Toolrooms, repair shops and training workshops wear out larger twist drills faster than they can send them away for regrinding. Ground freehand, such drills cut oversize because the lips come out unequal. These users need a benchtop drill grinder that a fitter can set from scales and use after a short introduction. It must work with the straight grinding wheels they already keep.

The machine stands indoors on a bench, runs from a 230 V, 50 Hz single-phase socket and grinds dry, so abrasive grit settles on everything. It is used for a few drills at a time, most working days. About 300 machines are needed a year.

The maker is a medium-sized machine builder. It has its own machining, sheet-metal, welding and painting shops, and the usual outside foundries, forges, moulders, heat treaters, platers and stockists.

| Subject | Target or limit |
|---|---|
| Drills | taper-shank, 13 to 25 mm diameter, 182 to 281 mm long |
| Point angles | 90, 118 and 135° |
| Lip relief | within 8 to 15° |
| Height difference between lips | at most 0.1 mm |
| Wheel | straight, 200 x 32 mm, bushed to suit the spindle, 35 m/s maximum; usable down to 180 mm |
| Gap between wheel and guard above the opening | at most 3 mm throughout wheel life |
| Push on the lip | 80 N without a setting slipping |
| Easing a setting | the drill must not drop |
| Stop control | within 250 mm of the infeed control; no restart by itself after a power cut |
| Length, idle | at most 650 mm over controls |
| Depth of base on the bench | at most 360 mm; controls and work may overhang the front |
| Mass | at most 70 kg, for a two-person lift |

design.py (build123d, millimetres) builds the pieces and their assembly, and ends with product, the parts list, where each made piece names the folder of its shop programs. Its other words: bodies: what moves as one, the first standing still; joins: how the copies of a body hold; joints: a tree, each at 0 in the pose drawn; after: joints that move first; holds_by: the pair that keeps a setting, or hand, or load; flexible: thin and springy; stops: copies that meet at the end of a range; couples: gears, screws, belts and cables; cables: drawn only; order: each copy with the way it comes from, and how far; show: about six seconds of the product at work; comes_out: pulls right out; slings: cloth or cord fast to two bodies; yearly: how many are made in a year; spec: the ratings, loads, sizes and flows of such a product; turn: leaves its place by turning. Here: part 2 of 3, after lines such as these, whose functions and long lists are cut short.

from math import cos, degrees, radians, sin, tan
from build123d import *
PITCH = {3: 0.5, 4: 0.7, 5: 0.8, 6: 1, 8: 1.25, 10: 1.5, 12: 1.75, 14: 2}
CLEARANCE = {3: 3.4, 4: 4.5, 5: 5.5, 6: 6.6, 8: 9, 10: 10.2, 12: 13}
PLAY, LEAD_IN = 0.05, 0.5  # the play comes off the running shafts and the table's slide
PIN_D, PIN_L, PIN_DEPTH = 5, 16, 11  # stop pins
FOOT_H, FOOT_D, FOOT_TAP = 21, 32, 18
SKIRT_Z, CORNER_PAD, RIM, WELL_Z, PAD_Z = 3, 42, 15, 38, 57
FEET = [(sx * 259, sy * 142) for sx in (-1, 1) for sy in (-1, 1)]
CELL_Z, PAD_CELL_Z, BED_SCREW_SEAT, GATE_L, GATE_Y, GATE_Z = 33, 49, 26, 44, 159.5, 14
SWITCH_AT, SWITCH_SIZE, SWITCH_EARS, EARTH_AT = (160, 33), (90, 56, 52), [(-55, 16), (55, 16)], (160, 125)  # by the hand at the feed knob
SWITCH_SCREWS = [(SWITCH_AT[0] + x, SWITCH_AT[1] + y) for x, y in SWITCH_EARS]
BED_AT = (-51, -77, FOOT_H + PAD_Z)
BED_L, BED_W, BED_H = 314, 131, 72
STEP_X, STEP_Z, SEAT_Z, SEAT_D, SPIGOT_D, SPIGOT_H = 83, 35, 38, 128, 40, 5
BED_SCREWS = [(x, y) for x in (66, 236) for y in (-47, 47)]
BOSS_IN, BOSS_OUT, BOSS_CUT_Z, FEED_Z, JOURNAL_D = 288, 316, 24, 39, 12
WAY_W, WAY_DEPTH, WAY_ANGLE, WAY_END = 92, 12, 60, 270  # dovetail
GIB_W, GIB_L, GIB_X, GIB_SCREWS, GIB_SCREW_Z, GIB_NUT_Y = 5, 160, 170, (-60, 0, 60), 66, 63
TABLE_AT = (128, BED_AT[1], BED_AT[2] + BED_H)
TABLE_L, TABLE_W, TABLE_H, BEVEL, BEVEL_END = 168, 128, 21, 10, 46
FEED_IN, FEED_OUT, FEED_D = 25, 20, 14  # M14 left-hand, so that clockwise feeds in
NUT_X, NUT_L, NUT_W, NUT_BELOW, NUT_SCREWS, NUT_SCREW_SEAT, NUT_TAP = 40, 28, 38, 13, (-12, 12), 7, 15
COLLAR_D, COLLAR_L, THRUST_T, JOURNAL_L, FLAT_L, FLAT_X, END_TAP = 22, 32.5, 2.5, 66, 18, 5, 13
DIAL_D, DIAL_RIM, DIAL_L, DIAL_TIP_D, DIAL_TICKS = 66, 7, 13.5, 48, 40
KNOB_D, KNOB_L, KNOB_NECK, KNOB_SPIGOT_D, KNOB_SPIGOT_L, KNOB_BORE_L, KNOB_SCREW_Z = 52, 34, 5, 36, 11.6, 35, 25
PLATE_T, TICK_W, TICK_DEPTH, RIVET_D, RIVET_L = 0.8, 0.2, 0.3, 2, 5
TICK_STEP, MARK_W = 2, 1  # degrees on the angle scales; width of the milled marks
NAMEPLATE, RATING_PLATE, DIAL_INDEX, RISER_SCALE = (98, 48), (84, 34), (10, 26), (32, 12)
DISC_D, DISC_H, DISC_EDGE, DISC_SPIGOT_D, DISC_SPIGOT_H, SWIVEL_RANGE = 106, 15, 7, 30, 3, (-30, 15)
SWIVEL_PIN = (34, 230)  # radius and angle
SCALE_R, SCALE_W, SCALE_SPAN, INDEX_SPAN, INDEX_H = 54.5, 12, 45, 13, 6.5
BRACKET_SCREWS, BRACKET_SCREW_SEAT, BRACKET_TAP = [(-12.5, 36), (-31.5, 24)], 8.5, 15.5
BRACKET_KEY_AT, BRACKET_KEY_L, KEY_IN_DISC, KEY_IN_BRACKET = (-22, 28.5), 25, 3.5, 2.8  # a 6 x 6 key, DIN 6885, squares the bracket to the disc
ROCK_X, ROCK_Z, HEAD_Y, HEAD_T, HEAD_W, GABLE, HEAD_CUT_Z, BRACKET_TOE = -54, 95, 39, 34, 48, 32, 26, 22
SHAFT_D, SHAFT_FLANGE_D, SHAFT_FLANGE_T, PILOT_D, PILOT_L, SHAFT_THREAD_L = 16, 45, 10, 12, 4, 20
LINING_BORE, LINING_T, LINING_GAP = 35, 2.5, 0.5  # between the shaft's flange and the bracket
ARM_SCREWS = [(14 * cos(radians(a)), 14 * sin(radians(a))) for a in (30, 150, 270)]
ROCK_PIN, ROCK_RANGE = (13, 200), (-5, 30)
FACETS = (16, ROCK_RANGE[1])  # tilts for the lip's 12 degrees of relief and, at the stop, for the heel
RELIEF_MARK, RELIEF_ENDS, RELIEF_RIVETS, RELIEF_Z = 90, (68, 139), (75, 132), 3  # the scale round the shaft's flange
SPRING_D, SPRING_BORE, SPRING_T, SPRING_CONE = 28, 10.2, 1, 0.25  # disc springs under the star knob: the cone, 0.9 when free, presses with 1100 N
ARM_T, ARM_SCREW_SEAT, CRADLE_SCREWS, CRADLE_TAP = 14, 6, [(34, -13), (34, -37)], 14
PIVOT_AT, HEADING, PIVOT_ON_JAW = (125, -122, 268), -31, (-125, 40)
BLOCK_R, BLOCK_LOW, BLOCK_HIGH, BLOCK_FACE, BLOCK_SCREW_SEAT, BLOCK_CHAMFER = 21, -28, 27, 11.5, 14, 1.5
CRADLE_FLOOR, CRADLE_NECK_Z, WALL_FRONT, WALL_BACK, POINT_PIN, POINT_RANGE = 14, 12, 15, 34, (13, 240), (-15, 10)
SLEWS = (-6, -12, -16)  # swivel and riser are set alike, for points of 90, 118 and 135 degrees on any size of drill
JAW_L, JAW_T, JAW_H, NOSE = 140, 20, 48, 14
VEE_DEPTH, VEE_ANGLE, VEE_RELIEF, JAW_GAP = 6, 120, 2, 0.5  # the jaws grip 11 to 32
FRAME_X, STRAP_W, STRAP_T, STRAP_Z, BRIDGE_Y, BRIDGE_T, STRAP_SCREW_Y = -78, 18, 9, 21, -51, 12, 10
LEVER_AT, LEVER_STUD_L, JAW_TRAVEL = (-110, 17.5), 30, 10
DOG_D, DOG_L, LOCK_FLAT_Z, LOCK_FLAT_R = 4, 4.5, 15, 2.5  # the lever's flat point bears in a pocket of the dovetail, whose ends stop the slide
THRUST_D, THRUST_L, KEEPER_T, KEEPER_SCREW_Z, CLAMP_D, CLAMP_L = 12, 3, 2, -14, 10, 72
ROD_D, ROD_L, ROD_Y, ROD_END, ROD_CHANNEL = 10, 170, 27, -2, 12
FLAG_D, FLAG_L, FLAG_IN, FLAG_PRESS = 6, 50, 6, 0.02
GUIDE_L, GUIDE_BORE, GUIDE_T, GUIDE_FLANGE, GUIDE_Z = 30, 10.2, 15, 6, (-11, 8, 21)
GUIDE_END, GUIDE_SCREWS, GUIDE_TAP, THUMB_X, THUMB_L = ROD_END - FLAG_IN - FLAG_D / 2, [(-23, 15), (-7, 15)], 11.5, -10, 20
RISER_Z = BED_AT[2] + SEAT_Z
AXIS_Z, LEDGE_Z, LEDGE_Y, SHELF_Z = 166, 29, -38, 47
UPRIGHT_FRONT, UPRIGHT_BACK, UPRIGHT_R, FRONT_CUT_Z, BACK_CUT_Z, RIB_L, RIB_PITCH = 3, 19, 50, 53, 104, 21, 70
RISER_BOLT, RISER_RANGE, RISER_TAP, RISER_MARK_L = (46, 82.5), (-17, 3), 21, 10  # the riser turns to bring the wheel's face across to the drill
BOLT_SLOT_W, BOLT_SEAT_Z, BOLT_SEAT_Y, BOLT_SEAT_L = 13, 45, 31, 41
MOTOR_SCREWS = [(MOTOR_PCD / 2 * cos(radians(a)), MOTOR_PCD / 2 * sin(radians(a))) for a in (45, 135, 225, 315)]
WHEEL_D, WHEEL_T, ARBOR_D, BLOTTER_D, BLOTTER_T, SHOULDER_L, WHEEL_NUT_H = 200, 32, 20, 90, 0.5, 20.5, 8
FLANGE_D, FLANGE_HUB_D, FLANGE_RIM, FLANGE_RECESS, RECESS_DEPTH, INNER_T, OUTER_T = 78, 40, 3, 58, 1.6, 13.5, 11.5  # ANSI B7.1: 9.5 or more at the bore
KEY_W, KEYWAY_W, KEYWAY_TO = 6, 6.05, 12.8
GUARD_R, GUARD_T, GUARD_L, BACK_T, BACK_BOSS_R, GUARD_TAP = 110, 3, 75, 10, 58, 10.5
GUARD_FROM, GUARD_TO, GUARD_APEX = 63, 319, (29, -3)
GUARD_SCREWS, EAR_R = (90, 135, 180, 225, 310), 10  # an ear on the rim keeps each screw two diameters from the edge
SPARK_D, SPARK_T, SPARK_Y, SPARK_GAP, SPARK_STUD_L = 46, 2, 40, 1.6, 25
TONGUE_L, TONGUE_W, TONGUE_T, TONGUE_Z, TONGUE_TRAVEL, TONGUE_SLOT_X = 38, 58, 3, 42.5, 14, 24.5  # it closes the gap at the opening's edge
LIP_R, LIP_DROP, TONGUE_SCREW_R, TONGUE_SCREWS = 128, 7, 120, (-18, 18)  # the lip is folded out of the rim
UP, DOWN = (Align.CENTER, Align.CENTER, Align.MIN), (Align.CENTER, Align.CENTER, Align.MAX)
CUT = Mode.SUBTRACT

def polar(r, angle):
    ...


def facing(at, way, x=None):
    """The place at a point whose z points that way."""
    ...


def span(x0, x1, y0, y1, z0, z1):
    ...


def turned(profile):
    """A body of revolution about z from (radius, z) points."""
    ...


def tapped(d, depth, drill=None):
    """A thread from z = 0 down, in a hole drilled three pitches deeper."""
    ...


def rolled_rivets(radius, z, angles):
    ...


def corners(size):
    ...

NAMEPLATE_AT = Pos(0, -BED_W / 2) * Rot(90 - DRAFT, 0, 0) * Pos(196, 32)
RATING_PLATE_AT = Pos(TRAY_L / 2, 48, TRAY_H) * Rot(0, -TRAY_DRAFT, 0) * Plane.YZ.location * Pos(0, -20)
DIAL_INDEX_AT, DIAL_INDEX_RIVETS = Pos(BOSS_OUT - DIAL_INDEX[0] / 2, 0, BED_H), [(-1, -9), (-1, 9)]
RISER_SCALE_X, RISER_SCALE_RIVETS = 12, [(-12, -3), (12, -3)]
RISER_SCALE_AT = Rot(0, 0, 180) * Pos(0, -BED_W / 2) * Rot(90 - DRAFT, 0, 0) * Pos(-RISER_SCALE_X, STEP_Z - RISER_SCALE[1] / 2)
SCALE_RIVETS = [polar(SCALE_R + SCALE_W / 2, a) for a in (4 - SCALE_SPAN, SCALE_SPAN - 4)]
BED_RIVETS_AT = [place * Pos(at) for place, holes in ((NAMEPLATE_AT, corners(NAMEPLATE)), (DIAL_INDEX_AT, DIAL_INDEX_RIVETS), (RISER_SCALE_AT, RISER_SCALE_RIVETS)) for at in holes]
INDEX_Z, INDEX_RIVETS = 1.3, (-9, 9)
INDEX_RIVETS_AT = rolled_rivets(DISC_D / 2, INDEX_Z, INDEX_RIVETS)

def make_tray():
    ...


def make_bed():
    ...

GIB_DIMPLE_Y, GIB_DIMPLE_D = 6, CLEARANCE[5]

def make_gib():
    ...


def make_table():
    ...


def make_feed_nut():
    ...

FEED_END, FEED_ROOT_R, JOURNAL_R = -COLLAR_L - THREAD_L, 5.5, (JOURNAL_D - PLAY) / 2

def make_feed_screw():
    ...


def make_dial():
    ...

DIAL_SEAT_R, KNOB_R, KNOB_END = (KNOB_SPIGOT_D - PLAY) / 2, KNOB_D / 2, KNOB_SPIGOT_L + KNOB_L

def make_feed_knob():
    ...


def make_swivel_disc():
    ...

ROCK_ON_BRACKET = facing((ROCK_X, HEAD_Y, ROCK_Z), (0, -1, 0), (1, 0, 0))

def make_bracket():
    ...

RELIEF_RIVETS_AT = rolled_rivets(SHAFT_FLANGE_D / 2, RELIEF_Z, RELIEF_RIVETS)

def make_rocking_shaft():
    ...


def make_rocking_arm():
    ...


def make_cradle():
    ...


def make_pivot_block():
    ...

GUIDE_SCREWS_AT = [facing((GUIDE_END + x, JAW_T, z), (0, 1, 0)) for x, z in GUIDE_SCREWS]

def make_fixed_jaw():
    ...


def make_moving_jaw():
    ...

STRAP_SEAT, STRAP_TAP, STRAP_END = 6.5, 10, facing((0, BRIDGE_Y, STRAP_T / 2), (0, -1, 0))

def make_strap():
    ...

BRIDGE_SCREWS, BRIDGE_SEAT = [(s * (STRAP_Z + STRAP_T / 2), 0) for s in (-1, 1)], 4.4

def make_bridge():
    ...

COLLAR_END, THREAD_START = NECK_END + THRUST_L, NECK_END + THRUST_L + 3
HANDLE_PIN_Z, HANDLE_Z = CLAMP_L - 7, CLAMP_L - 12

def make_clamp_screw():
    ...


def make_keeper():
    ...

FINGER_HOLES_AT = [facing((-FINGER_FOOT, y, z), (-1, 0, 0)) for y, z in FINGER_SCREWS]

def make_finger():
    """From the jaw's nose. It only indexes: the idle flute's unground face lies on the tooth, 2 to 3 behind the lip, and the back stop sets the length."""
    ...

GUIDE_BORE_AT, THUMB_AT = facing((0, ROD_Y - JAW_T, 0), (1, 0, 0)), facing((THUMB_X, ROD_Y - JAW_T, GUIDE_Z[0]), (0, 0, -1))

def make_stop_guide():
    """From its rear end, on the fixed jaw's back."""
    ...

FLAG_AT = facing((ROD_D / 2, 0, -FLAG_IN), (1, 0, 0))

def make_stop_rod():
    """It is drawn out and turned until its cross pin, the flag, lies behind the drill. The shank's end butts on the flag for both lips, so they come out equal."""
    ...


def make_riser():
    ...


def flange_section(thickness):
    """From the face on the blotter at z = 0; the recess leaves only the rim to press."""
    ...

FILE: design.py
def make_inner_flange():
    with BuildPart() as p:
        add(turned(flange_section(INNER_T)))
        add(span(0, KEYWAY_TO, -KEYWAY_W / 2, KEYWAY_W / 2, 0, INNER_T), mode=CUT)  # keyway for a 6 x 6 key, DIN 6885
    return p.part


def make_outer_flange():
    return turned(flange_section(OUTER_T))

def guard_outline(radius):
    with BuildSketch() as s:
        with BuildLine():
            arc = CenterArc((0, 0), radius, GUARD_FROM, GUARD_TO - GUARD_FROM)
            Polyline(arc @ 1, GUARD_APEX, arc @ 0)
        make_face()
    return s.sketch


BACK_R = GUARD_R - GUARD_T - 0.3
GUARD_SCREWS_AT = [Rot(0, 0, a) * Pos(0, 0, BACK_T / 2) * Rot(0, 90, 0) for a in GUARD_SCREWS]


def guard_back_blank():
    with BuildSketch() as s:
        add(guard_outline(BACK_R))
        Circle(BACK_BOSS_R)
        Circle(33, mode=CUT)
    return s.sketch


def make_guard_back():
    with BuildPart() as p:
        add(guard_back_blank())
        extrude(amount=BACK_T)
        with Locations(*MOTOR_SCREWS):
            Hole(CLEARANCE[6] / 2)
        with Locations(*[at * Pos(0, 0, BACK_R) for at in GUARD_SCREWS_AT]):
            add(tapped(5, GUARD_TAP), mode=CUT)
    return p.part


SPARK_HOLE_AT = facing((0, GUARD_R, SPARK_Y), (0, 1, 0), (1, 0, 0))


def tongue_lip():
    """Folded outward from the rim's edge, which lies along x; it stays between the hood's front and back."""
    low, inner = GUARD_R - GUARD_T, LIP_DROP - GUARD_T
    with BuildPart() as p:
        with BuildSketch(Plane.XY.offset(TONGUE_Z - TONGUE_W / 2)) as s:
            Polygon((low, 0), (low, -LIP_DROP), (LIP_R, -LIP_DROP), (LIP_R, -inner), (GUARD_R, -inner), (GUARD_R, 0), align=None)
            fillet(s.vertices().filter_by(lambda v: v.X < GUARD_R - 1 and v.Y < -1), 2 * GUARD_T)
            fillet(s.vertices().filter_by(lambda v: v.X == GUARD_R and v.Y < -1), GUARD_T)
        extrude(amount=TONGUE_W)
        with Locations(*[facing((TONGUE_SCREW_R, -LIP_DROP, TONGUE_Z + z), (0, -1, 0)) for z in TONGUE_SCREWS]):
            Hole(CLEARANCE[5] / 2)
    return p.part


def make_guard_rim():
    with BuildPart() as p:
        with BuildSketch(Plane.XZ.rotated((0, 0, GUARD_FROM))):
            with Locations((GUARD_R, 0)):
                Rectangle(GUARD_T, GUARD_L, align=(Align.MAX, Align.MIN))
        revolve(axis=Axis.Z, revolution_arc=GUARD_TO - GUARD_FROM)
        with BuildPart():  # the ears
            with Locations(*GUARD_SCREWS_AT):
                Cylinder(EAR_R, 2 * GUARD_R, align=UP)
            add(Pos(0, 0, -EAR_R) * make_ring(2 * (GUARD_R - GUARD_T), 2 * GUARD_R, EAR_R), mode=Mode.INTERSECT)
        add(Rot(0, 0, GUARD_FROM) * tongue_lip())
        with Locations(*[at * Pos(0, 0, GUARD_R) for at in GUARD_SCREWS_AT]):
            Hole(CLEARANCE[5] / 2, 5)
        with Locations(SPARK_HOLE_AT):
            Hole(3, 5)
    return p.part


def make_guard_front():
    with BuildPart() as p:
        add(guard_outline(GUARD_R))
        extrude(amount=GUARD_T)
    return p.part


def make_spark_plate():
    """Round, as it turns with its stud. The stud is screwed down through the rim from outside, and keeps the gap until the wheel is worn to 175."""
    return make_ring(6, SPARK_D, SPARK_T)


def make_tongue():
    """From its tip by the wheel. Its slots let it follow the wheel down to 175."""
    with BuildPart() as p:
        with BuildSketch():
            RectangleRounded(TONGUE_L, TONGUE_W, 2, align=(Align.MIN, Align.CENTER))
            with Locations(*[(TONGUE_SLOT_X, y) for y in TONGUE_SCREWS]):
                SlotCenterToCenter(TONGUE_TRAVEL, CLEARANCE[5], mode=CUT)
        extrude(amount=TONGUE_T)
    return p.part


def plate(size, holes):
    with BuildPart() as p:
        with BuildSketch():
            RectangleRounded(*size, 1)
            with Locations(*holes):
                Circle(RIVET_D / 2 + 0.1, mode=CUT)
        extrude(amount=PLATE_T)
    return p.part


def ticks(lines):
    """Engraved lines in a plate's face."""
    return [Plane((*a, PLATE_T), x_dir=Vector(b) - Vector(a), z_dir=(0, 0, 1)) * span(0, (Vector(b) - Vector(a)).length, -TICK_W / 2, TICK_W / 2, -TICK_DEPTH, 0) for a, b in lines]


def make_nameplate():
    return plate(NAMEPLATE, corners(NAMEPLATE))


def make_rating_plate():
    return plate(RATING_PLATE, corners(RATING_PLATE))


DIAL_MARK = [((-2, 0), (4.5, 0))]
SCALE_TICKS = [(polar(SCALE_R + 0.5, a), polar(SCALE_R + (7 if a in (0, *SLEWS) else 4), a)) for a in range(SWIVEL_RANGE[0], SWIVEL_RANGE[1] + 1, TICK_STEP)]


def make_dial_index():
    with BuildPart() as p:
        add(plate(DIAL_INDEX, DIAL_INDEX_RIVETS))
        add(ticks(DIAL_MARK), mode=CUT)
    return p.part


RISER_TICKS = [((x, 5.5), (x, 0 if -a in (0, *SLEWS) else 2.5)) for a in range(0, 20, TICK_STEP) for x in [RISER_SCALE_X - SEAT_D / 2 * sin(radians(a))]]


def make_riser_scale():
    with BuildPart() as p:
        add(plate(RISER_SCALE, RISER_SCALE_RIVETS))
        add(ticks(RISER_TICKS), mode=CUT)
    return p.part


def scale_blank():
    with BuildSketch() as s:
        with BuildLine():
            inner = CenterArc((0, 0), SCALE_R, -SCALE_SPAN, 2 * SCALE_SPAN)
            outer = CenterArc((0, 0), SCALE_R + SCALE_W, -SCALE_SPAN, 2 * SCALE_SPAN)
            Line(inner @ 0, outer @ 0)
            Line(inner @ 1, outer @ 1)
        make_face()
        fillet(s.vertices(), 3)
        with Locations(*SCALE_RIVETS):
            Circle(RIVET_D / 2 + 0.1, mode=CUT)
    return s.sketch


def make_swivel_scale():
    with BuildPart() as p:
        add(scale_blank())
        extrude(amount=PLATE_T)
        add(ticks(SCALE_TICKS), mode=CUT)
    return p.part


def rolled_plate(radius, z, ends, rivets, marks):
    """A strip round a cylinder, from z up; marks are (angle, length)."""
    with BuildPart() as p:
        with BuildSketch(Plane.XZ.rotated((0, 0, ends[0]))):
            with Locations((radius, z)):
                Rectangle(PLATE_T, INDEX_H, align=Align.MIN)
        revolve(axis=Axis.Z, revolution_arc=ends[1] - ends[0])
        with Locations(*rolled_rivets(radius, z, rivets)):
            Cylinder(RIVET_D / 2 + 0.1, 4 * PLATE_T, mode=CUT)
        add([Rot(0, 0, a) * span(radius + PLATE_T - TICK_DEPTH, radius + 2, -TICK_W / 2, TICK_W / 2, z + 0.5, z + 0.5 + length) for a, length in marks], mode=CUT)
    return p.part


SWIVEL_INDEX = (DISC_D / 2, INDEX_Z, (-INDEX_SPAN, INDEX_SPAN), INDEX_RIVETS, [(0, INDEX_H - 1)])
RELIEF_SCALE = (SHAFT_FLANGE_D / 2, RELIEF_Z, RELIEF_ENDS, RELIEF_RIVETS, [(RELIEF_MARK + a, INDEX_H - 1 if a in FACETS else 2.5) for a in range(0, ROCK_RANGE[1] + 1, TICK_STEP)])


def make_swivel_index():
    return rolled_plate(*SWIVEL_INDEX)


def make_relief_scale():
    return rolled_plate(*RELIEF_SCALE)


# Bought parts

HEADS = {3: (5.5, 2.5), 4: (7, 3), 5: (8.5, 4), 6: (10, 5), 8: (13, 6), 10: (16, 8)}  # head, key

def make_screw(d, length, head="cap"):
    """A socket screw: cap, button or set."""
    across, key = HEADS[d]
    top = {"cap": [(across / 2, 0), (across / 2, 0.9 * d), (across / 2 - 0.1 * d, d), (0, d)],
           "button": [(0.95 * d, 0), (0.95 * d, 0.1 * d), (0.75 * d, 0.35 * d), (0.4 * d, 0.55 * d), (0, 0.55 * d)], "set": [(0, 0)]}[head]
    with BuildPart() as p:
        add(turned([(0, -length), (d / 2 - 0.5, -length), (d / 2, 0.5 - length), (d / 2, 0), *top]))
        with BuildSketch(Plane.XY.offset(top[-1][1])):
            RegularPolygon(key / 2 if head == "cap" else 0.27 * d, 6, major_radius=False)
        extrude(amount=-0.45 * d, mode=CUT)
    return p.part


def make_hexagon(flats, height, bore=0, shank=None):
    """A nut, or with a shank (diameter, length) a bolt."""
    with BuildPart() as p:
        with BuildSketch():
            RegularPolygon(flats / 2, 6, major_radius=False)
        extrude(amount=height)
        if shank:
            Cylinder(shank[0] / 2, shank[1], align=DOWN)
        else:
            Hole(bore / 2)
    return p.part


def make_ring(bore, outside, thickness):
    return turned([(bore / 2, 0), (outside / 2, 0), (outside / 2, thickness), (bore / 2, thickness)])


def make_pin(d, length):  # spring pins too are drawn solid, at their fitted size
    return turned([(0, 0), (d / 2 - 0.4, 0), (d / 2, 0.4), (d / 2, length - 0.4), (d / 2 - 0.4, length), (0, length)])


def make_disc_spring():
    inner, outer = SPRING_BORE / 2, SPRING_D / 2
    return turned([(inner, 0), (outer, SPRING_CONE), (outer, SPRING_CONE + SPRING_T), (inner, SPRING_T)])


def make_bracket_key():
    with BuildPart() as p:
        with BuildSketch():
            SlotOverall(BRACKET_KEY_L, KEY_W, rotation=90)
        extrude(amount=KEY_W)
    return p.part


def make_thumb_screw():
    return turned([(0, -THUMB_L), (2, -THUMB_L), (2.5, 0.5 - THUMB_L), (2.5, 0), (9.5, 0), (10, 0.5), (10, 3.5), (9.5, 4), (0, 4)])


def make_spark_stud():
    with BuildPart() as p:
        Cylinder(3, SPARK_STUD_L, align=UP)
        with Locations((0, 0, SPARK_STUD_L)):
            Box(6, 1, 2, align=DOWN, mode=CUT)
    return p.part


def make_rivet():
    return turned([(0, -RIVET_L), (RIVET_D / 2, -RIVET_L), (RIVET_D / 2, 0), (1.8, 0), (1.6, 0.6), (0.8, 1.1), (0, 1.2)])


def make_foot():
    with BuildPart() as p:
        Cone(FOOT_D / 2 - 1, FOOT_D / 2, FOOT_H, align=UP)
        fillet(p.edges().sort_by(Axis.Z)[0], 3)
        Cylinder(4, FOOT_H + 15, align=UP)
    return p.part


BOX_Y, BOX_W, BOX_TOP, GLAND_Z = -63, 58, 94, 77
LOCK_HUB_TOP, HANDLE_HUB_TOP, LEVER_SCREW_L = 18, 32, 6

def make_motor():
    """The frame, from its face at z = 0 back along -z; y is up."""
    with BuildPart() as p:
        add(turned([(12.55, 2.5), (34.98, 2.5), (34.98, 0), (52.5, 0), (52.5, -13), (46, -13), (46, -16), (57, -22), (57, -33), (54, -33), (54, -135), (58, -135), (58, -160), (0, -160), (0, -30), (12.55, -30)][::-1]))
        with BuildSketch(Plane.XY.offset(-34)):  # fins
            with PolarLocations(59, 40):
                Rectangle(14, 2.6)
            with PolarLocations(60, 4, 31.5):
                Rectangle(16, 12, mode=CUT)
        extrude(amount=-100)
        for z, length in ((-22, 22), (-124, 20)):  # lugs of the tie bolts
            with Locations((0, 0, z)), PolarLocations(59.5, 4, 31.5):
                Cylinder(6.5, length, align=DOWN)
        with Locations((0, 0, -18)), PolarLocations(60.5, 4, 31.5):
            Cylinder(2.5, 120, align=DOWN)
        with BuildSketch(Plane.XZ.offset(-45)):  # terminal box
            with Locations((0, BOX_Y)):
                RectangleRounded(BOX_W, BOX_W, 3)
        extrude(amount=45 - BOX_TOP + 8)
        with BuildSketch(Plane.XZ.offset(8 - BOX_TOP)) as lid:
            with Locations((0, BOX_Y)):
                Rectangle(BOX_W + 1, BOX_W + 1)
            chamfer(lid.vertices().filter_by(lambda v: v.X * (v.Y - BOX_Y) > 0), 13)
            fillet(lid.vertices(), 2)
        extrude(amount=-8)
        with Locations(*[facing((s * 24.5, BOX_TOP - 8, BOX_Y + s * 24.5), (0, 1, 0)) for s in (-1, 1)]):
            add(turned([(0, 0), (3.5, 0), (3.5, 1.2), (2, 2.6), (0, 2.8)]))
        with Locations(facing((BOX_W / 2 + 5, GLAND_Z, BOX_Y), (1, 0, 0))):
            Cylinder(12.5, 8, align=DOWN)
            Hole(10, 12)
        with Locations(*MOTOR_SCREWS):
            Hole(3, 13)
    return p.part


def make_cowl():
    with BuildPart() as p:
        add(turned([(58, -146), (66, -146), (66, -177), (67, -178), (67, -182), (66, -183), (66, -189), (64, -194), (58, -197), (0, -197), (0, -196), (58, -196), (63, -193), (65, -189), (65, -150), (58, -150)][::-1]))
        with BuildSketch(Plane.XY.offset(-198)):
            for radius in (22, 36, 50):
                with PolarLocations(radius, radius // 2):
                    Circle(4)
        extrude(amount=3, mode=CUT)
    return p.part


FLANGE_Z = SHOULDER_L + INNER_T
NUT_Z = FLANGE_Z + WHEEL_T + 2 * BLOTTER_T + OUTER_T
ARBOR_END = NUT_Z + WHEEL_NUT_H + 1.5


def make_motor_shaft():
    with BuildPart() as p:
        add(turned([(0, -30), (12.5, -30), (12.5, SHOULDER_L), (9.99, SHOULDER_L), (9.99, NUT_Z - 2), (8, NUT_Z - 2), (8, ARBOR_END - 1), (7, ARBOR_END), (0, ARBOR_END)]))
        add(span(ARBOR_D / 2 - 3.5, 12, -KEY_W / 2, KEY_W / 2, SHOULDER_L + 0.5, SHOULDER_L + 12.5), mode=CUT)
        with BuildSketch(Plane.XY.offset(ARBOR_END)):  # a key holds the arbor while the nut is turned
            RegularPolygon(4, 6, major_radius=False)
        extrude(amount=-8, mode=CUT)
    return p.part


def make_gland():
    """Conduit gland, with its M20 thread along -z."""
    with BuildPart() as p:
        add(make_hexagon(24, 5, 12))
        add(turned([(6, -9), (10, -9), (10, 0), (11, 0), (11, 8), (12, 9), (12, 13), (10.5, 14), (10.5, 26), (9, 31), (8, 31), (8, 26.2), (7.2, 25.8), (7.2, 25), (8, 24.6), (8, 20), (6, 20)]))
    return p.part


CONDUIT = [(3, 5, 359), (47, 10, 351), (92, 55, 315), (107, 85, 283), (107, 100, 254), (96, 105, 224), (76, 104, 193), (52, 101, 163), (25, 87, 139), (18, 66, 114), (50, 32, 86), (95, 23, 85)]


def conduit_path():
    with BuildLine() as line:
        start, end = Vector(CONDUIT[0]), Vector(CONDUIT[-1])
        Line(start, start + (13, 0, 0))
        Spline(start + (13, 0, 0), *CONDUIT[1:-1], end - (13, 0, 0), tangents=[(1, 0, 0), (1, 0, 0)], tangent_scalars=(1, 1))
        Line(end - (13, 0, 0), end)
    return line.wire()


def make_conduit():
    path, side, planes = conduit_path(), Vector(0, 1, 0), []
    count = 2 * round(path.length / 3.6)
    for k in range(count + 1):
        way = path % (k / count)
        side = (side - way * side.dot(way)).normalized()
        planes.append(Plane(path @ (k / count), side, way))
    outer, inner = ([Edge.make_circle(r - 1.2 * (k % 2), at) for k, at in enumerate(planes)] for r in (7.95, 7.2))
    rings = outer + inner[::-1]
    return Solid(Shell([Face.make_surface_from_curves(a, b) for a, b in zip(rings, rings[1:] + rings[:1])]))


def make_earth_tag():
    with BuildPart() as p:
        add(make_ring(5.3, 10, 1))
        add(span(-2, 2, 4, 9, 0, 1))
        with Locations(facing((0, 8, 2.4), (0, 1, 0))):
            Cylinder(2.2, 8, align=UP)
    return p.part


CONDUIT_GLAND_AT = facing((-SWITCH_SIZE[0] / 2, -10, 26), (-1, 0, 0))
CORD_GLAND_AT, EARTH_GLAND_AT = facing((-20, SWITCH_SIZE[1] / 2, 26), (0, 1, 0)), facing((15, SWITCH_SIZE[1] / 2, 14), (0, 1, 0))
START_AT, STOP_AT = (-30, 0, SWITCH_SIZE[2]), (8, 0, SWITCH_SIZE[2])


def make_switch():
    with BuildPart() as p:
        Box(*SWITCH_SIZE, align=UP)
        fillet(p.edges().filter_by(Axis.Z), 4)
        with BuildSketch():
            SlotCenterPoint((0, SWITCH_EARS[1][1]), SWITCH_EARS[1], 15)
            with Locations(*SWITCH_EARS):
                Circle(2.75, mode=CUT)
        extrude(amount=4)
        with Locations(START_AT):
            Cylinder(9, 2, align=UP)
        for at, d, depth in ((CONDUIT_GLAND_AT, 20, 12), (CORD_GLAND_AT, 16, 10), (EARTH_GLAND_AT, 12, 10)):
            with Locations(at):
                Hole(d / 2, depth)
    return p.part


def make_stop_button():
    return turned([(0, 0), (11, 0), (11, 10), (20, 12), (20, 17), (16, 20), (8, 22), (0, 22)])


def make_cable_gland(d, flats, length, cable):
    with BuildPart() as p:
        neck, cap = 0.4 * flats, 0.56 * flats
        add(make_hexagon(flats, 3.5, cable))
        add(turned([(cable / 2, -8), (d / 2, -8), (d / 2, 0), (neck, 0), (neck, 5.5), (cap, 5.5), (cap, length - 5), (neck, length), (cable / 2, length)]))
    return p.part


def make_plug():
    with BuildPart() as p:
        add(turned([(0, 0), (7, 0), (8, 14), (18, 26), (18, 46), (0, 46)]))
        with Locations((-9.5, 0, 46), (9.5, 0, 46)):
            Cylinder(2.4, 19, align=UP)
    return p.part


def make_star_knob():
    with BuildPart() as p:
        with BuildSketch(Plane.XY.offset(20)) as s:
            Circle(23)
            with PolarLocations(28.5, 6, 50):
                Circle(10, mode=CUT)
            fillet(s.vertices(), 4)
        extrude(amount=14)
        fillet(p.faces().sort_by(Axis.Z)[-1].edges(), 3)
        Cone(10, 12, 20, align=UP)
        with Locations(Rot(180, 0, 0)):
            Hole(5, 22)
    return p.part


def lever(d, low, top, reach):
    """An adjustable clamping lever: a steel sleeve on z = 0, the hub from low to top, and the arm along x."""
    high = top - low
    with BuildPart() as p:
        add(turned([(0, 0), (0.4 * d, 0), (0.4 * d, low), (d / 2, low), (d / 2, low + high / 2), (0.38 * d, top), (0, top)]))
        for x, width, depth in ((0, 0.7 * d, 0.75 * high), (reach, 0.5 * d, 3.5)):
            with BuildSketch(Plane.YZ.offset(x)):
                with Locations((0, low + 0.9 * high - depth / 2)):
                    RectangleRounded(width, depth, 1.5)
        loft()
        with Locations((0, 0, top)):
            Hole(2, LEVER_SCREW_L + 1)
    return p.part


def make_lock_lever():
    with BuildPart() as p:
        add(lever(13, 8, LOCK_HUB_TOP, 43))
        Cylinder(3, LEVER_STUD_L - DOG_L, align=DOWN)
        Cylinder(DOG_D / 2, LEVER_STUD_L, align=DOWN)
    return p.part


def make_clamp_handle():
    with BuildPart() as p:
        add(lever(19, 11, HANDLE_HUB_TOP, 46))
        with BuildSketch(Plane.XY.offset(HANDLE_HUB_TOP - 3)):  # grip grooves
            with Locations((26, 0)), GridLocations(0, 2.5, 1, 3):
                SlotOverall(24, 1)
        extrude(amount=3, mode=CUT)
        with Locations(Rot(180, 0, 0)):
            Hole(CLAMP_D / 2, CLAMP_L - HANDLE_Z)
        with Locations(facing((0, 0, HANDLE_PIN_Z - HANDLE_Z), (0, 1, 0))):
            Hole(1.5)
    return p.part


def make_lever_screw(d, height):
    with BuildPart() as p:
        add(turned([(0, -LEVER_SCREW_L), (2, -LEVER_SCREW_L), (2, 0), (d / 2, 0), (d / 2, height - 0.6), (d / 2 - 0.6, height), (0, height)]))
        with BuildSketch(Plane.XY.offset(height)):
            RegularPolygon(d / 5, 6)
        extrude(amount=-0.7 * height, mode=CUT)
    return p.part


if __name__ == "__main__":
    TRAY, BED, TABLE = Pos(0, 0, FOOT_H), Pos(BED_AT), Pos(TABLE_AT)
    RISER, DISC = BED * Pos(0, 0, SEAT_Z), TABLE * Pos(0, 0, TABLE_H)
    BRACKET = DISC * Pos(0, 0, DISC_H)
    ROCK = BRACKET * ROCK_ON_BRACKET
    ARM = ROCK * Pos(0, 0, SHAFT_FLANGE_T)
    CRADLE = Pos(PIVOT_AT)
    BLOCK = CRADLE * Rot(0, 0, HEADING)
    JAW = BLOCK * Pos(-PIVOT_ON_JAW[0], -PIVOT_ON_JAW[1])
    SIDE = JAW * facing((FRAME_X, -JAW_T - JAW_GAP, 0), (0, -1, 0), (1, 0, 0))
    CLAMP = SIDE * Pos(0, 0, -THRUST_L - 0.1) * Rot(0, 0, 48)
    BRIDGE = JAW * facing((FRAME_X, BRIDGE_Y, 0), (0, -1, 0), (0, 0, 1))
    STRAPS = [JAW * Pos(FRAME_X, 0, 0) * Rot(0, a, 0) * Pos(0, 0, STRAP_Z) for a in (0, 180)]
    FINGER = JAW * Pos(-JAW_L, 0)
    LEVER = JAW * Pos(*LEVER_AT, LOCK_FLAT_Z + LEVER_STUD_L) * Rot(0, 0, 66)
    GUIDE, ROD = JAW * Pos(GUIDE_END, JAW_T), JAW * facing((ROD_END, ROD_Y, 0), (1, 0, 0), (0, 0, 1))
    FEED = BED * facing((0, 0, FEED_Z), (1, 0, 0), (0, 1, 0))
    KNOB = FEED * Pos(0, 0, BOSS_OUT + THRUST_T + PLAY)
    DIAL_AT = KNOB * Pos(0, 0, KNOB_SPIGOT_L - DIAL_L)
    SCREW = FEED * Pos(0, 0, BOSS_IN - THRUST_T)
    SCREW_END = SCREW * Pos(0, 0, FEED_END) * Rot(180, 0, 0)
    MOTOR = RISER * facing((0, UPRIGHT_BACK, AXIS_Z), (0, -1, 0), (1, 0, 0))
    GUARD = MOTOR * Pos(0, 0, UPRIGHT_BACK - UPRIGHT_FRONT)
    SPARK = GUARD * SPARK_HOLE_AT
    SPARK_PLATE = SPARK * Pos(0, 0, WHEEL_D / 2 + SPARK_GAP - GUARD_R)
    TONGUE = GUARD * Rot(0, 0, GUARD_FROM) * facing((WHEEL_D / 2 + SPARK_GAP, -LIP_DROP, TONGUE_Z), (0, -1, 0), (1, 0, 0))
    TONGUE_SCREWS_AT = [TONGUE * Pos(TONGUE_SCREW_R - WHEEL_D / 2 - SPARK_GAP, y) for y in TONGUE_SCREWS]
    SWITCH = TRAY * Pos(*SWITCH_AT, WELL_Z)
    KNOB_SEAT = ROCK * Pos(0, 0, -HEAD_T) * Rot(180, 0, 0)
    FLIP = Rot(180, 0, 0)
    SPRINGS = [KNOB_SEAT * Pos(0, 0, 2.5), KNOB_SEAT * Pos(0, 0, 2.5 + 2 * (SPRING_T + SPRING_CONE)) * FLIP]
    GIB = BED * Pos(GIB_X, WAY_W / 2 - GIB_W + 0.5 / tan(radians(WAY_ANGLE)), BED_H - WAY_DEPTH)
    gib_tip = GIB.position.Y - BED_AT[1] + GIB_DIMPLE_Y

    cap = {size: make_screw(*size) for size in [(3, 8), (4, 16), (5, 10), (5, 16), (6, 12), (6, 25), (8, 20), (8, 25), (8, 45), (10, 55)]}
    foot, rivet, pin, strap, gland = make_foot(), make_rivet(), make_pin(PIN_D, PIN_L), make_strap(), make_gland()
    thrust, blotter = make_ring(13, 24, THRUST_T), make_ring(ARBOR_D + 0.5, BLOTTER_D, BLOTTER_T)
    gib_screw, gib_nut, guard_screw, motor_screw = make_screw(5, 25, "set"), make_hexagon(8, 4.7, 5), make_screw(5, 12, "button"), make_screw(6, 35, "button")
    rivets = [BED * at for at in BED_RIVETS_AT] + [TRAY * RATING_PLATE_AT * Pos(at) for at in corners(RATING_PLATE)]
    rivets += [DISC * Pos(at) for at in SCALE_RIVETS] + [DISC * at for at in INDEX_RIVETS_AT] + [ROCK * at for at in RELIEF_RIVETS_AT]
    pins = [DISC * Pos(polar(*SWIVEL_PIN)), ROCK * Pos(polar(*ROCK_PIN)), CRADLE * Pos(*polar(*POINT_PIN), BLOCK_LOW)]

    assembly = Compound(children=[
        TRAY * make_tray(),  # Tray-1
        *[Pos(at) * foot for at in FEET],  # Foot
        BED * make_bed(),  # Bed-1
        *[BED * Pos(x, y, BED_SCREW_SEAT - PAD_Z) * FLIP * cap[8, 45] for x, y in BED_SCREWS],  # Bed screw
        RISER * make_riser(),  # Riser-1
        RISER * Pos(*polar(*RISER_BOLT), BOLT_SEAT_Z) * thrust,  # Riser washer-1
        RISER * Pos(*polar(*RISER_BOLT), BOLT_SEAT_Z + THRUST_T) * make_hexagon(18, 7.5, shank=(12, 65)),  # Riser bolt-1
        TABLE * make_table(),  # Table-1
        GIB * make_gib(),  # Gib-1
        *[BED * facing((GIB_X + x, gib_tip + 25, GIB_SCREW_Z), (0, 1, 0)) * gib_screw for x in GIB_SCREWS],  # Gib screw
        *[BED * facing((GIB_X + x, GIB_NUT_Y, GIB_SCREW_Z), (0, 1, 0)) * gib_nut for x in GIB_SCREWS],  # Gib lock nut
        TABLE * Pos(NUT_X, 0, FEED_Z - BED_H) * make_feed_nut(),  # Feed nut-1
        *[DISC * Pos(NUT_X, y, -NUT_SCREW_SEAT) * cap[6, 25] for y in NUT_SCREWS],  # Nut screw
        SCREW * make_feed_screw(),  # Feed screw-1
        *[FEED * Pos(0, 0, x) * thrust for x in (BOSS_IN - THRUST_T, BOSS_OUT)],  # Thrust washer
        SCREW_END * make_ring(6.4, 18, 1.6),  # End washer-1
        SCREW_END * Pos(0, 0, 1.6) * cap[6, 12],  # End screw with thread lock-1
        DIAL_AT * make_dial(),  # Dial-1
        DIAL_AT * facing((DIAL_SEAT_R + 12, 0, DIAL_RIM / 2), (1, 0, 0)) * make_screw(4, 12, "set"),  # Dial screw-1
        KNOB * make_feed_knob(),  # Feed knob-1
        KNOB * facing((FLAT_X + 20, 0, KNOB_SCREW_Z), (1, 0, 0)) * make_screw(6, 20, "set"),  # Knob screw-1
        DISC * make_swivel_disc(),  # Swivel disc-1
        BRACKET * thrust,  # Swivel washer-1
        BRACKET * Pos(0, 0, THRUST_T) * make_hexagon(18, 7.5, shank=(12, 35)),  # Swivel bolt-1
        BRACKET * make_bracket(),  # Bracket-1

        BRACKET * Pos(*BRACKET_KEY_AT, -KEY_IN_DISC) * make_bracket_key(),  # Bracket key-1
        *[DISC * Pos(x, y, BRACKET_SCREW_SEAT) * FLIP * cap[8, 20] for x, y in BRACKET_SCREWS],  # Bracket screw
        *[at * Pos(0, 0, -PIN_DEPTH) * pin for at in pins],  # Stop pin
        ROCK * make_rocking_shaft(),  # Rocking shaft-1
        ROCK * make_ring(LINING_BORE, SHAFT_FLANGE_D, LINING_T),  # Friction lining-1
        KNOB_SEAT * make_ring(10.5, 30, 2.5),  # Knob washer-1
        *[at * make_disc_spring() for at in SPRINGS],  # Disc spring
        SPRINGS[1] * FLIP * make_star_knob(),  # Star knob-1
        ARM * make_rocking_arm(),  # Rocking arm-1
        *[ARM * Pos(x, y, ARM_T - ARM_SCREW_SEAT) * cap[5, 16] for x, y in ARM_SCREWS],  # Arm screw
        CRADLE * make_cradle(),  # Cradle-1
        *[ARM * Pos(at) * FLIP * cap[8, 25] for at in CRADLE_SCREWS],  # Cradle screw
        BLOCK * make_pivot_block(),  # Pivot block-1
        BLOCK * Pos(0, 0, BLOCK_SCREW_SEAT) * cap[10, 55],  # Pivot screw-1
        LEVER * make_lock_lever(),  # Lock lever-1
        LEVER * Pos(0, 0, LOCK_HUB_TOP) * make_lever_screw(8.5, 4.5),  # Lock lever screw-1
        JAW * make_fixed_jaw(),  # Fixed jaw-1
        JAW * Pos(0, -JAW_GAP) * make_moving_jaw(),  # Moving jaw-1
        *[at * strap for at in STRAPS],  # Strap
        *[at * Pos(0, STRAP_SCREW_Y, STRAP_T - STRAP_SEAT) * cap[6, 12] for at in STRAPS],  # Strap screw with thread lock
        BRIDGE * make_bridge(),  # Bridge-1
        *[BRIDGE * Pos(x, y, BRIDGE_T - BRIDGE_SEAT) * cap[4, 16] for x, y in BRIDGE_SCREWS],  # Bridge screw
        CLAMP * make_clamp_screw(),  # Clamp screw-1
        SIDE * make_keeper(),  # Keeper-1
        SIDE * Pos(0, KEEPER_SCREW_Z, KEEPER_T) * make_screw(4, 8, "button"),  # Keeper screw with thread lock-1
        CLAMP * Pos(0, 0, HANDLE_Z) * make_clamp_handle(),  # Clamp handle-1

        CLAMP * Pos(0, 0, HANDLE_Z + HANDLE_HUB_TOP) * make_lever_screw(12, 1.5),  # Clamp handle screw-1
        CLAMP * facing((0, -7, HANDLE_PIN_Z), (0, 1, 0)) * make_pin(3, 14),  # Handle pin-1
        FINGER * make_finger(),  # Finger-1
        *[FINGER * at * cap[3, 8] for at in FINGER_HOLES_AT],  # Finger screw
        GUIDE * make_stop_guide(),  # Stop guide-1
        *[JAW * at * Pos(0, 0, GUIDE_FLANGE) * cap[5, 16] for at in GUIDE_SCREWS_AT],  # Guide screw
        GUIDE * THUMB_AT * Pos(0, 0, THUMB_L + GUIDE_Z[0] + ROD_D / 2) * make_thumb_screw(),  # Thumb screw-1
        ROD * make_stop_rod(),  # Stop rod-1
        ROD * FLAG_AT * FLIP * make_pin(FLAG_D, FLAG_L),  # Stop flag-1
        MOTOR * make_motor(),  # Motor-1
        MOTOR * make_cowl(),  # Motor cowl-1
        MOTOR * make_motor_shaft(),  # Motor shaft-1
        *[GUARD * Pos(x, y, BACK_T) * motor_screw for x, y in MOTOR_SCREWS],  # Motor screw
        MOTOR * Pos(ARBOR_D / 2 - 0.5, 0, SHOULDER_L + 6.5) * Box(KEY_W, KEY_W, 12),  # Key-1
        MOTOR * Pos(0, 0, FLANGE_Z) * FLIP * make_inner_flange(),  # Inner flange-1
        *[MOTOR * Pos(0, 0, FLANGE_Z + z) * blotter for z in (0, BLOTTER_T + WHEEL_T)],  # Blotter
        MOTOR * Pos(0, 0, FLANGE_Z + BLOTTER_T) * make_ring(ARBOR_D + 0.1, WHEEL_D, WHEEL_T),  # Grinding wheel-1
        MOTOR * Pos(0, 0, NUT_Z - OUTER_T) * make_outer_flange(),  # Outer flange-1
        MOTOR * Pos(0, 0, NUT_Z) * make_hexagon(24, WHEEL_NUT_H, 16),  # Wheel nut-1
        GUARD * make_guard_back(),  # Guard back-1
        GUARD * make_guard_rim(),  # Guard rim-1
        GUARD * Pos(0, 0, GUARD_L) * make_guard_front(),  # Guard front-1
        *[GUARD * at * Pos(0, 0, GUARD_R) * guard_screw for at in GUARD_SCREWS_AT],  # Guard screw with thread lock
        SPARK_PLATE * make_spark_plate(),  # Spark plate-1
        SPARK_PLATE * Pos(0, 0, SPARK_T / 2) * make_spark_stud(),  # Spark stud-1
        SPARK * make_ring(6.4, 18, 1.6),  # Spark washer-1
        SPARK * Pos(0, 0, 1.6) * make_hexagon(10, 3, 6),  # Spark lock nut-1
        TONGUE * make_tongue(),  # Tongue-1
        *[at * Pos(0, 0, TONGUE_T) * guard_screw for at in TONGUE_SCREWS_AT],  # Tongue screw
        *[at * Pos(0, 0, -GUARD_T) * FLIP * gib_nut for at in TONGUE_SCREWS_AT],  # Tongue nut
        BED * NAMEPLATE_AT * make_nameplate(),  # Nameplate-1
        TRAY * RATING_PLATE_AT * make_rating_plate(),  # Rating plate-1
        BED * DIAL_INDEX_AT * make_dial_index(),  # Dial index-1
        BED * RISER_SCALE_AT * make_riser_scale(),  # Riser scale-1
        DISC * make_swivel_scale(),  # Swivel scale-1
        DISC * make_swivel_index(),  # Swivel index-1
        ROCK * make_relief_scale(),  # Relief scale-1
        *[at * Pos(0, 0, PLATE_T) * rivet for at in rivets],  # Drive rivet
        SWITCH * make_switch(),  # Switch-1
        SWITCH * Pos(STOP_AT) * make_stop_button(),  # Stop button-1
        *[TRAY * Pos(x, y, WELL_Z + 4) * cap[5, 10] for x, y in SWITCH_SCREWS],  # Switch screw
        TRAY * Pos(*EARTH_AT, WELL_Z) * make_ring(5.3, 10, 0.6),  # Earth washer-1
        TRAY * Pos(*EARTH_AT, WELL_Z + 0.6) * Rot(0, 0, 180) * make_earth_tag(),  # Earth tag-1
        TRAY * Pos(*EARTH_AT, WELL_Z + 1.6) * cap[5, 10],  # Earth screw-1
        MOTOR * facing((BOX_W / 2 + 5, GLAND_Z, BOX_Y), (1, 0, 0)) * gland,  # Conduit gland-1
        SWITCH * CONDUIT_GLAND_AT * gland,  # Conduit gland-2
        Pos() * make_conduit(),  # Conduit-1
        SWITCH * CORD_GLAND_AT * make_cable_gland(16, 19, 25, 8),  # Cord gland-1
        SWITCH * EARTH_GLAND_AT * make_cable_gland(12, 15, 22, 3.6),  # Earth gland-1
        facing((-20, 270, 18), (-1, 0, 0), (0, 1, 0)) * make_plug(),  # Mains plug-1
    ])

BLUE, BLACK, IRON, C45, FREE, MILD, ALU = "#0c86ee paint", "blackened steel", "cast iron", "steel C45", "free-cutting steel 11SMnPb30", "mild steel S235", "aluminium 5052-H32"
MOTOR_UNIT = "induction motor IEC 71 B14, 230 V 50 Hz 370 W 2800 rpm, IP54, with run capacitor, manual-reset thermal cut-out and, to order, a wheel arbor 20 with M16 x 1.5 left-hand"
LOCK_LEVER, CLAMP_HANDLE = "adjustable clamping lever 45, stud M6 x 30 with flat dog point", "adjustable clamping lever 46, bush M10"
SWITCH_UNIT = "enclosed two-pole no-volt-release switch 230 V 6 A, IP54, with latching mushroom stop, overload trip set to 2.8 A and earth terminal"
ALONG, ACROSS = (*polar(1, HEADING), 0), (*polar(1, HEADING + 90), 0)
TONGUE_WAY = (sin(radians(GUARD_FROM)), 0, -cos(radians(GUARD_FROM)))  # out of the hood's edge, square to the tongue
X, Y, Z = (1, 0, 0), (0, 1, 0), (0, 0, 1)


def back(way):
    return tuple(-v for v in way)


def on_jaw(x, y, z=0):
    return tuple(Vector(PIVOT_AT) + Vector(ALONG) * (x - PIVOT_ON_JAW[0]) + Vector(ACROSS) * (y - PIVOT_ON_JAW[1]) + Vector(0, 0, z))


def copies(name, count, first=1):
    return [f"{name}-{k}" for k in range(first, first + count)]


def put(names, way=None, travel=40):
    return {"put": names.split(", ") if isinstance(names, str) else names, **({"from": way, "travel": travel} if way else {})}


def made(name, material, finish, *threads):
    return {name: {"folder": name.lower().replace(" ", "_"), "material": material, "finish": finish, **({"threads": list(threads)} if threads else {})}}


def thread(male, d, pitch, start, end):
    return {"male": male, "d": d, "pitch": pitch, "from": start, "to": end}


def motor_core(colour, shift):
    """A wire from the switch's terminals through the conduit to the motor's."""
    path = conduit_path()
    run = [(Vector(CORD_END), back(Y))] * (colour == "green")  # the earth runs on from the mains cord, unswitched
    run += [(Vector(CONDUIT[-1]) + (31, 0, 0), back(X)), *[(path @ (k / 10), -(path % (k / 10))) for k in range(10, -1, -1)], (Vector(-28, *CONDUIT[0][1:]), back(X))]
    return {"d": 2.5, "finish": f"{colour} plastic", "through": [["wheelhead" if at.Z > 340 else "frame", tuple(at + (0, shift, 0)), tuple(way)] for at, way in run]}


def gland_thread(at, d, depth):
    return thread(False, d, 1.5, at.position, (at * Pos(0, 0, -depth)).position)


def lever_thread(male, top=0):
    return thread(male, 4, PITCH[4], (0, 0, top), (0, 0, top - LEVER_SCREW_L))


def bought(name, finish, material, grams, *threads):
    return {"bought": name, "finish": finish, "material": material, "grams": grams, **({"threads": list(threads)} if threads else {})}


WHEEL_AT = (BED_AT[0], BED_AT[1], RISER_Z + AXIS_Z)
FEED_AT = (BED_AT[0] + BOSS_OUT, BED_AT[1], BED_AT[2] + FEED_Z)
TURN = 360 / PITCH[FEED_D]  # degrees of the knob for a millimetre of feed
GRINDING_FORCE, TILTING_MOMENT = 100, 6  # N on the lip; N m about the rocking shaft from that, the holder and a 32 mm drill
CORD_END, EARTH_END = (140, 52, 85), (175, 53, 73)  # in the switch

product = {
    "name": "Benchtop drill grinder",
    "yearly": 300,
    "pieces": {
        **made("Tray", IRON, BLUE), **made("Bed", IRON, BLUE), **made("Riser", IRON, BLUE), **made("Table", IRON, BLUE),
        **made("Swivel disc", IRON, BLUE), **made("Bracket", IRON, BLUE), **made("Gib", C45, "steel"),
        **made("Feed screw", C45, "steel", thread(True, FEED_D, 2, (0, 0, FEED_END), (0, 0, -COLLAR_L - 4))),
        **made("Feed nut", "phosphor bronze", "bronze", thread(False, FEED_D, 2, (-NUT_L / 2, 0, 0), (NUT_L / 2, 0, 0))),
        **made("Dial", FREE, BLACK), **made("Feed knob", FREE, BLACK), **made("Rocking shaft", C45, BLACK), **made("Rocking arm", C45, BLACK),
        **made("Cradle", C45, BLACK), **made("Pivot block", C45, BLACK), **made("Fixed jaw", C45, BLACK), **made("Moving jaw", C45, BLACK), **made("Strap", C45, BLACK),
        **made("Bridge", C45, BLACK, thread(False, CLAMP_D, PITCH[CLAMP_D], (0, 0, 0), (0, 0, BRIDGE_T))),
        **made("Clamp screw", C45, BLACK, thread(True, CLAMP_D, PITCH[CLAMP_D], (0, 0, THREAD_START), (0, 0, CLAMP_L))),
        **made("Keeper", MILD, BLACK), **made("Finger", C45, BLACK), **made("Stop guide", C45, BLACK), **made("Stop rod", C45, BLACK),
        **made("Inner flange", C45, BLACK), **made("Outer flange", C45, BLACK),
        **made("Guard back", MILD, BLUE), **made("Guard rim", MILD, BLUE, thread(False, 6, 1, (0, GUARD_R, SPARK_Y), (0, GUARD_R - GUARD_T, SPARK_Y))),
        **made("Guard front", MILD, BLUE), **made("Spark plate", MILD, BLACK), **made("Tongue", MILD, BLACK),
        **made("Nameplate", ALU, "aluminium"), **made("Rating plate", ALU, "aluminium"), **made("Dial index", ALU, "aluminium"),
        **made("Swivel scale", ALU, "aluminium"), **made("Swivel index", ALU, "aluminium"), **made("Riser scale", ALU, "aluminium"), **made("Relief scale", ALU, "aluminium"),
        **{name: {"bought": size, "finish": BLACK} for name, size in {
            "Bed screw": "ISO4762 M8x45", "Riser bolt": "ISO4017 M12x65", "Riser washer": "ISO7089 M12", "Gib screw": "ISO4026 M5x25", "Gib lock nut": "ISO4032 M5", "Nut screw": "ISO4762 M6x25",
            "Thrust washer": "ISO7089 M12", "End screw with thread lock": "ISO4762 M6x12", "Dial screw": "ISO4026 M4x12", "Knob screw": "ISO4026 M6x20", "Swivel washer": "ISO7089 M12",
            "Swivel bolt": "ISO4017 M12x35", "Bracket screw": "ISO4762 M8x20", "Arm screw": "ISO4762 M5x16", "Cradle screw": "ISO4762 M8x25",
            "Pivot screw": "ISO4762 M10x55", "Strap screw with thread lock": "ISO4762 M6x12", "Bridge screw": "ISO4762 M4x16", "Keeper screw with thread lock": "ISO7380 M4x8",
            "Finger screw": "ISO4762 M3x8", "Motor screw": "ISO7380 M6x35", "Guard screw with thread lock": "ISO7380 M5x12", "Spark lock nut": "ISO4035 M6", "Tongue screw": "ISO7380 M5x12", "Tongue nut": "ISO4032 M5",
            "Guide screw": "ISO4762 M5x16", "Stop flag": "ISO2338 6x50", "Switch screw": "ISO4762 M5x10", "Earth screw": "ISO4762 M5x10"}.items()},
        "Foot": bought("polyurethane machine foot 32 x 21, stud M8 x 15", "#c9c213 plastic", "TPU", 25, thread(True, 8, 1.25, (0, 0, FOOT_H), (0, 0, FOOT_H + 15))),
        "End washer": bought("large washer ISO 7093 M6", "steel", "steel", 3), "Spark washer": bought("large washer ISO 7093 M6", BLACK, "steel", 3),
        "Knob washer": bought("large washer ISO 7093 M10", BLACK, "steel", 12),
        "Disc spring": bought("disc spring DIN 2093 28 x 10.2 x 1, free height 1.9", BLACK, "spring steel", 4),
        "Bracket key": bought("parallel key DIN 6885 A 6 x 6 x 25", "steel", "steel", 7),
        "Thumb screw": bought("knurled thumb screw DIN 653 M5 x 20", BLACK, "steel", 12, thread(True, 5, PITCH[5], (0, 0, 0), (0, 0, -THUMB_L))),
        "Spark stud": bought("slotted set screw ISO 4766 M6 x 25, unhardened", BLACK, MILD, 4, thread(True, 6, 1, (0, 0, 0), (0, 0, SPARK_STUD_L))),

        "Friction lining": bought("slip-hub friction lining 45 x 35 x 2.5, dry, coefficient 0.4", "dark grey plastic", "phenolic laminate", 3),  # a fibre and resin compound
        "Star knob": bought("six-lobed knob 45, brass bush M10", "black plastic", "bakelite", 45, thread(False, 10, 1.5, (0, 0, 0), (0, 0, 22))),
        "Lock lever": bought(LOCK_LEVER, "black paint", "zinc", 32, thread(True, 6, 1, (0, 0, 0), (0, 0, DOG_L - LEVER_STUD_L)), lever_thread(False, LOCK_HUB_TOP)),
        "Lock lever screw": bought(LOCK_LEVER, "chrome", "steel", 2.5, lever_thread(True)),
        "Clamp handle": bought(CLAMP_HANDLE, "black paint", "zinc", 65, thread(False, CLAMP_D, PITCH[CLAMP_D], (0, 0, 0), (0, 0, CLAMP_L - HANDLE_Z)), lever_thread(False, HANDLE_HUB_TOP)),
        "Clamp handle screw": bought(CLAMP_HANDLE, "chrome", "steel", 1.8, lever_thread(True)),
        "Motor": bought(MOTOR_UNIT, "black paint", "aluminium", 5000, thread(False, 20, 1.5, (BOX_W / 2 + 5, GLAND_Z, BOX_Y), (BOX_W / 2 - 7, GLAND_Z, BOX_Y)),
                        *[thread(False, 6, 1, (x, y, 0), (x, y, -13)) for x, y in MOTOR_SCREWS]),
        "Motor cowl": bought(MOTOR_UNIT, "zinc steel", "steel", 300),
        "Motor shaft": bought(MOTOR_UNIT, "steel", "steel", 340, thread(True, 16, 1.5, (0, 0, NUT_Z - 2), (0, 0, ARBOR_END))),
        "Key": bought("parallel key DIN 6885 B 6 x 6 x 12", "steel", "steel", 3),
        "Grinding wheel": bought("vitrified pink alumina wheel 200 x 32, bushed to 20, grit 60, 35 m/s", "#e29ad8 plastic", "ceramic", 2200),
        "Blotter": bought("wheel blotter 90 x 0.5", "#f2d417 plastic", "card", 2),
        "Wheel nut": bought("nut ISO 8675 M16 x 1.5, left-hand", BLACK, "steel", 19, thread(False, 16, 1.5, (0, 0, 0), (0, 0, WHEEL_NUT_H))),  # nut and arbor are left-handed, which the listed threads don't say
        "Drive rivet": bought("round-head grooved drive rivet ISO 8746 2 x 5", "steel", "steel", 0.2),
        "Switch": bought(SWITCH_UNIT, "black plastic", "PC V0", 250, gland_thread(CONDUIT_GLAND_AT, 20, 12), gland_thread(CORD_GLAND_AT, 16, 10), gland_thread(EARTH_GLAND_AT, 12, 10)),
        "Stop button": bought(SWITCH_UNIT, "red plastic", "PC V0", 15),
        "Conduit gland": bought("swivelling conduit gland M20 x 1.5 for 16 mm conduit", "black plastic", "PA6", 12, thread(True, 20, 1.5, (0, 0, 0), (0, 0, -9))),
        "Conduit": {**bought("corrugated nylon conduit 16", "black plastic", "PA6", 15), "flexible": True},
        "Earth washer": bought("serrated lock washer DIN 6798 A M5", "steel", "steel", 0.3), "Earth tag": bought("crimp ring terminal M5 for the earth wire", "brass", "brass", 1.2),
        "Stop pin": bought("slotted spring pin ISO 8752 5 x 16", BLACK, "spring steel", 1.6),
        "Handle pin": bought("slotted spring pin ISO 8752 3 x 14", BLACK, "spring steel", 0.5),
        "Cord gland": {"bought": "GLAND M16", "finish": "black plastic"}, "Earth gland": {"bought": "GLAND M12", "finish": "black plastic"},
        "Mains plug": bought("earthed mains plug 250 V 16 A on cord 3 x 1 mm2", "black plastic", "PVC", 60),  # the cord is 2 m long but drawn short
    },
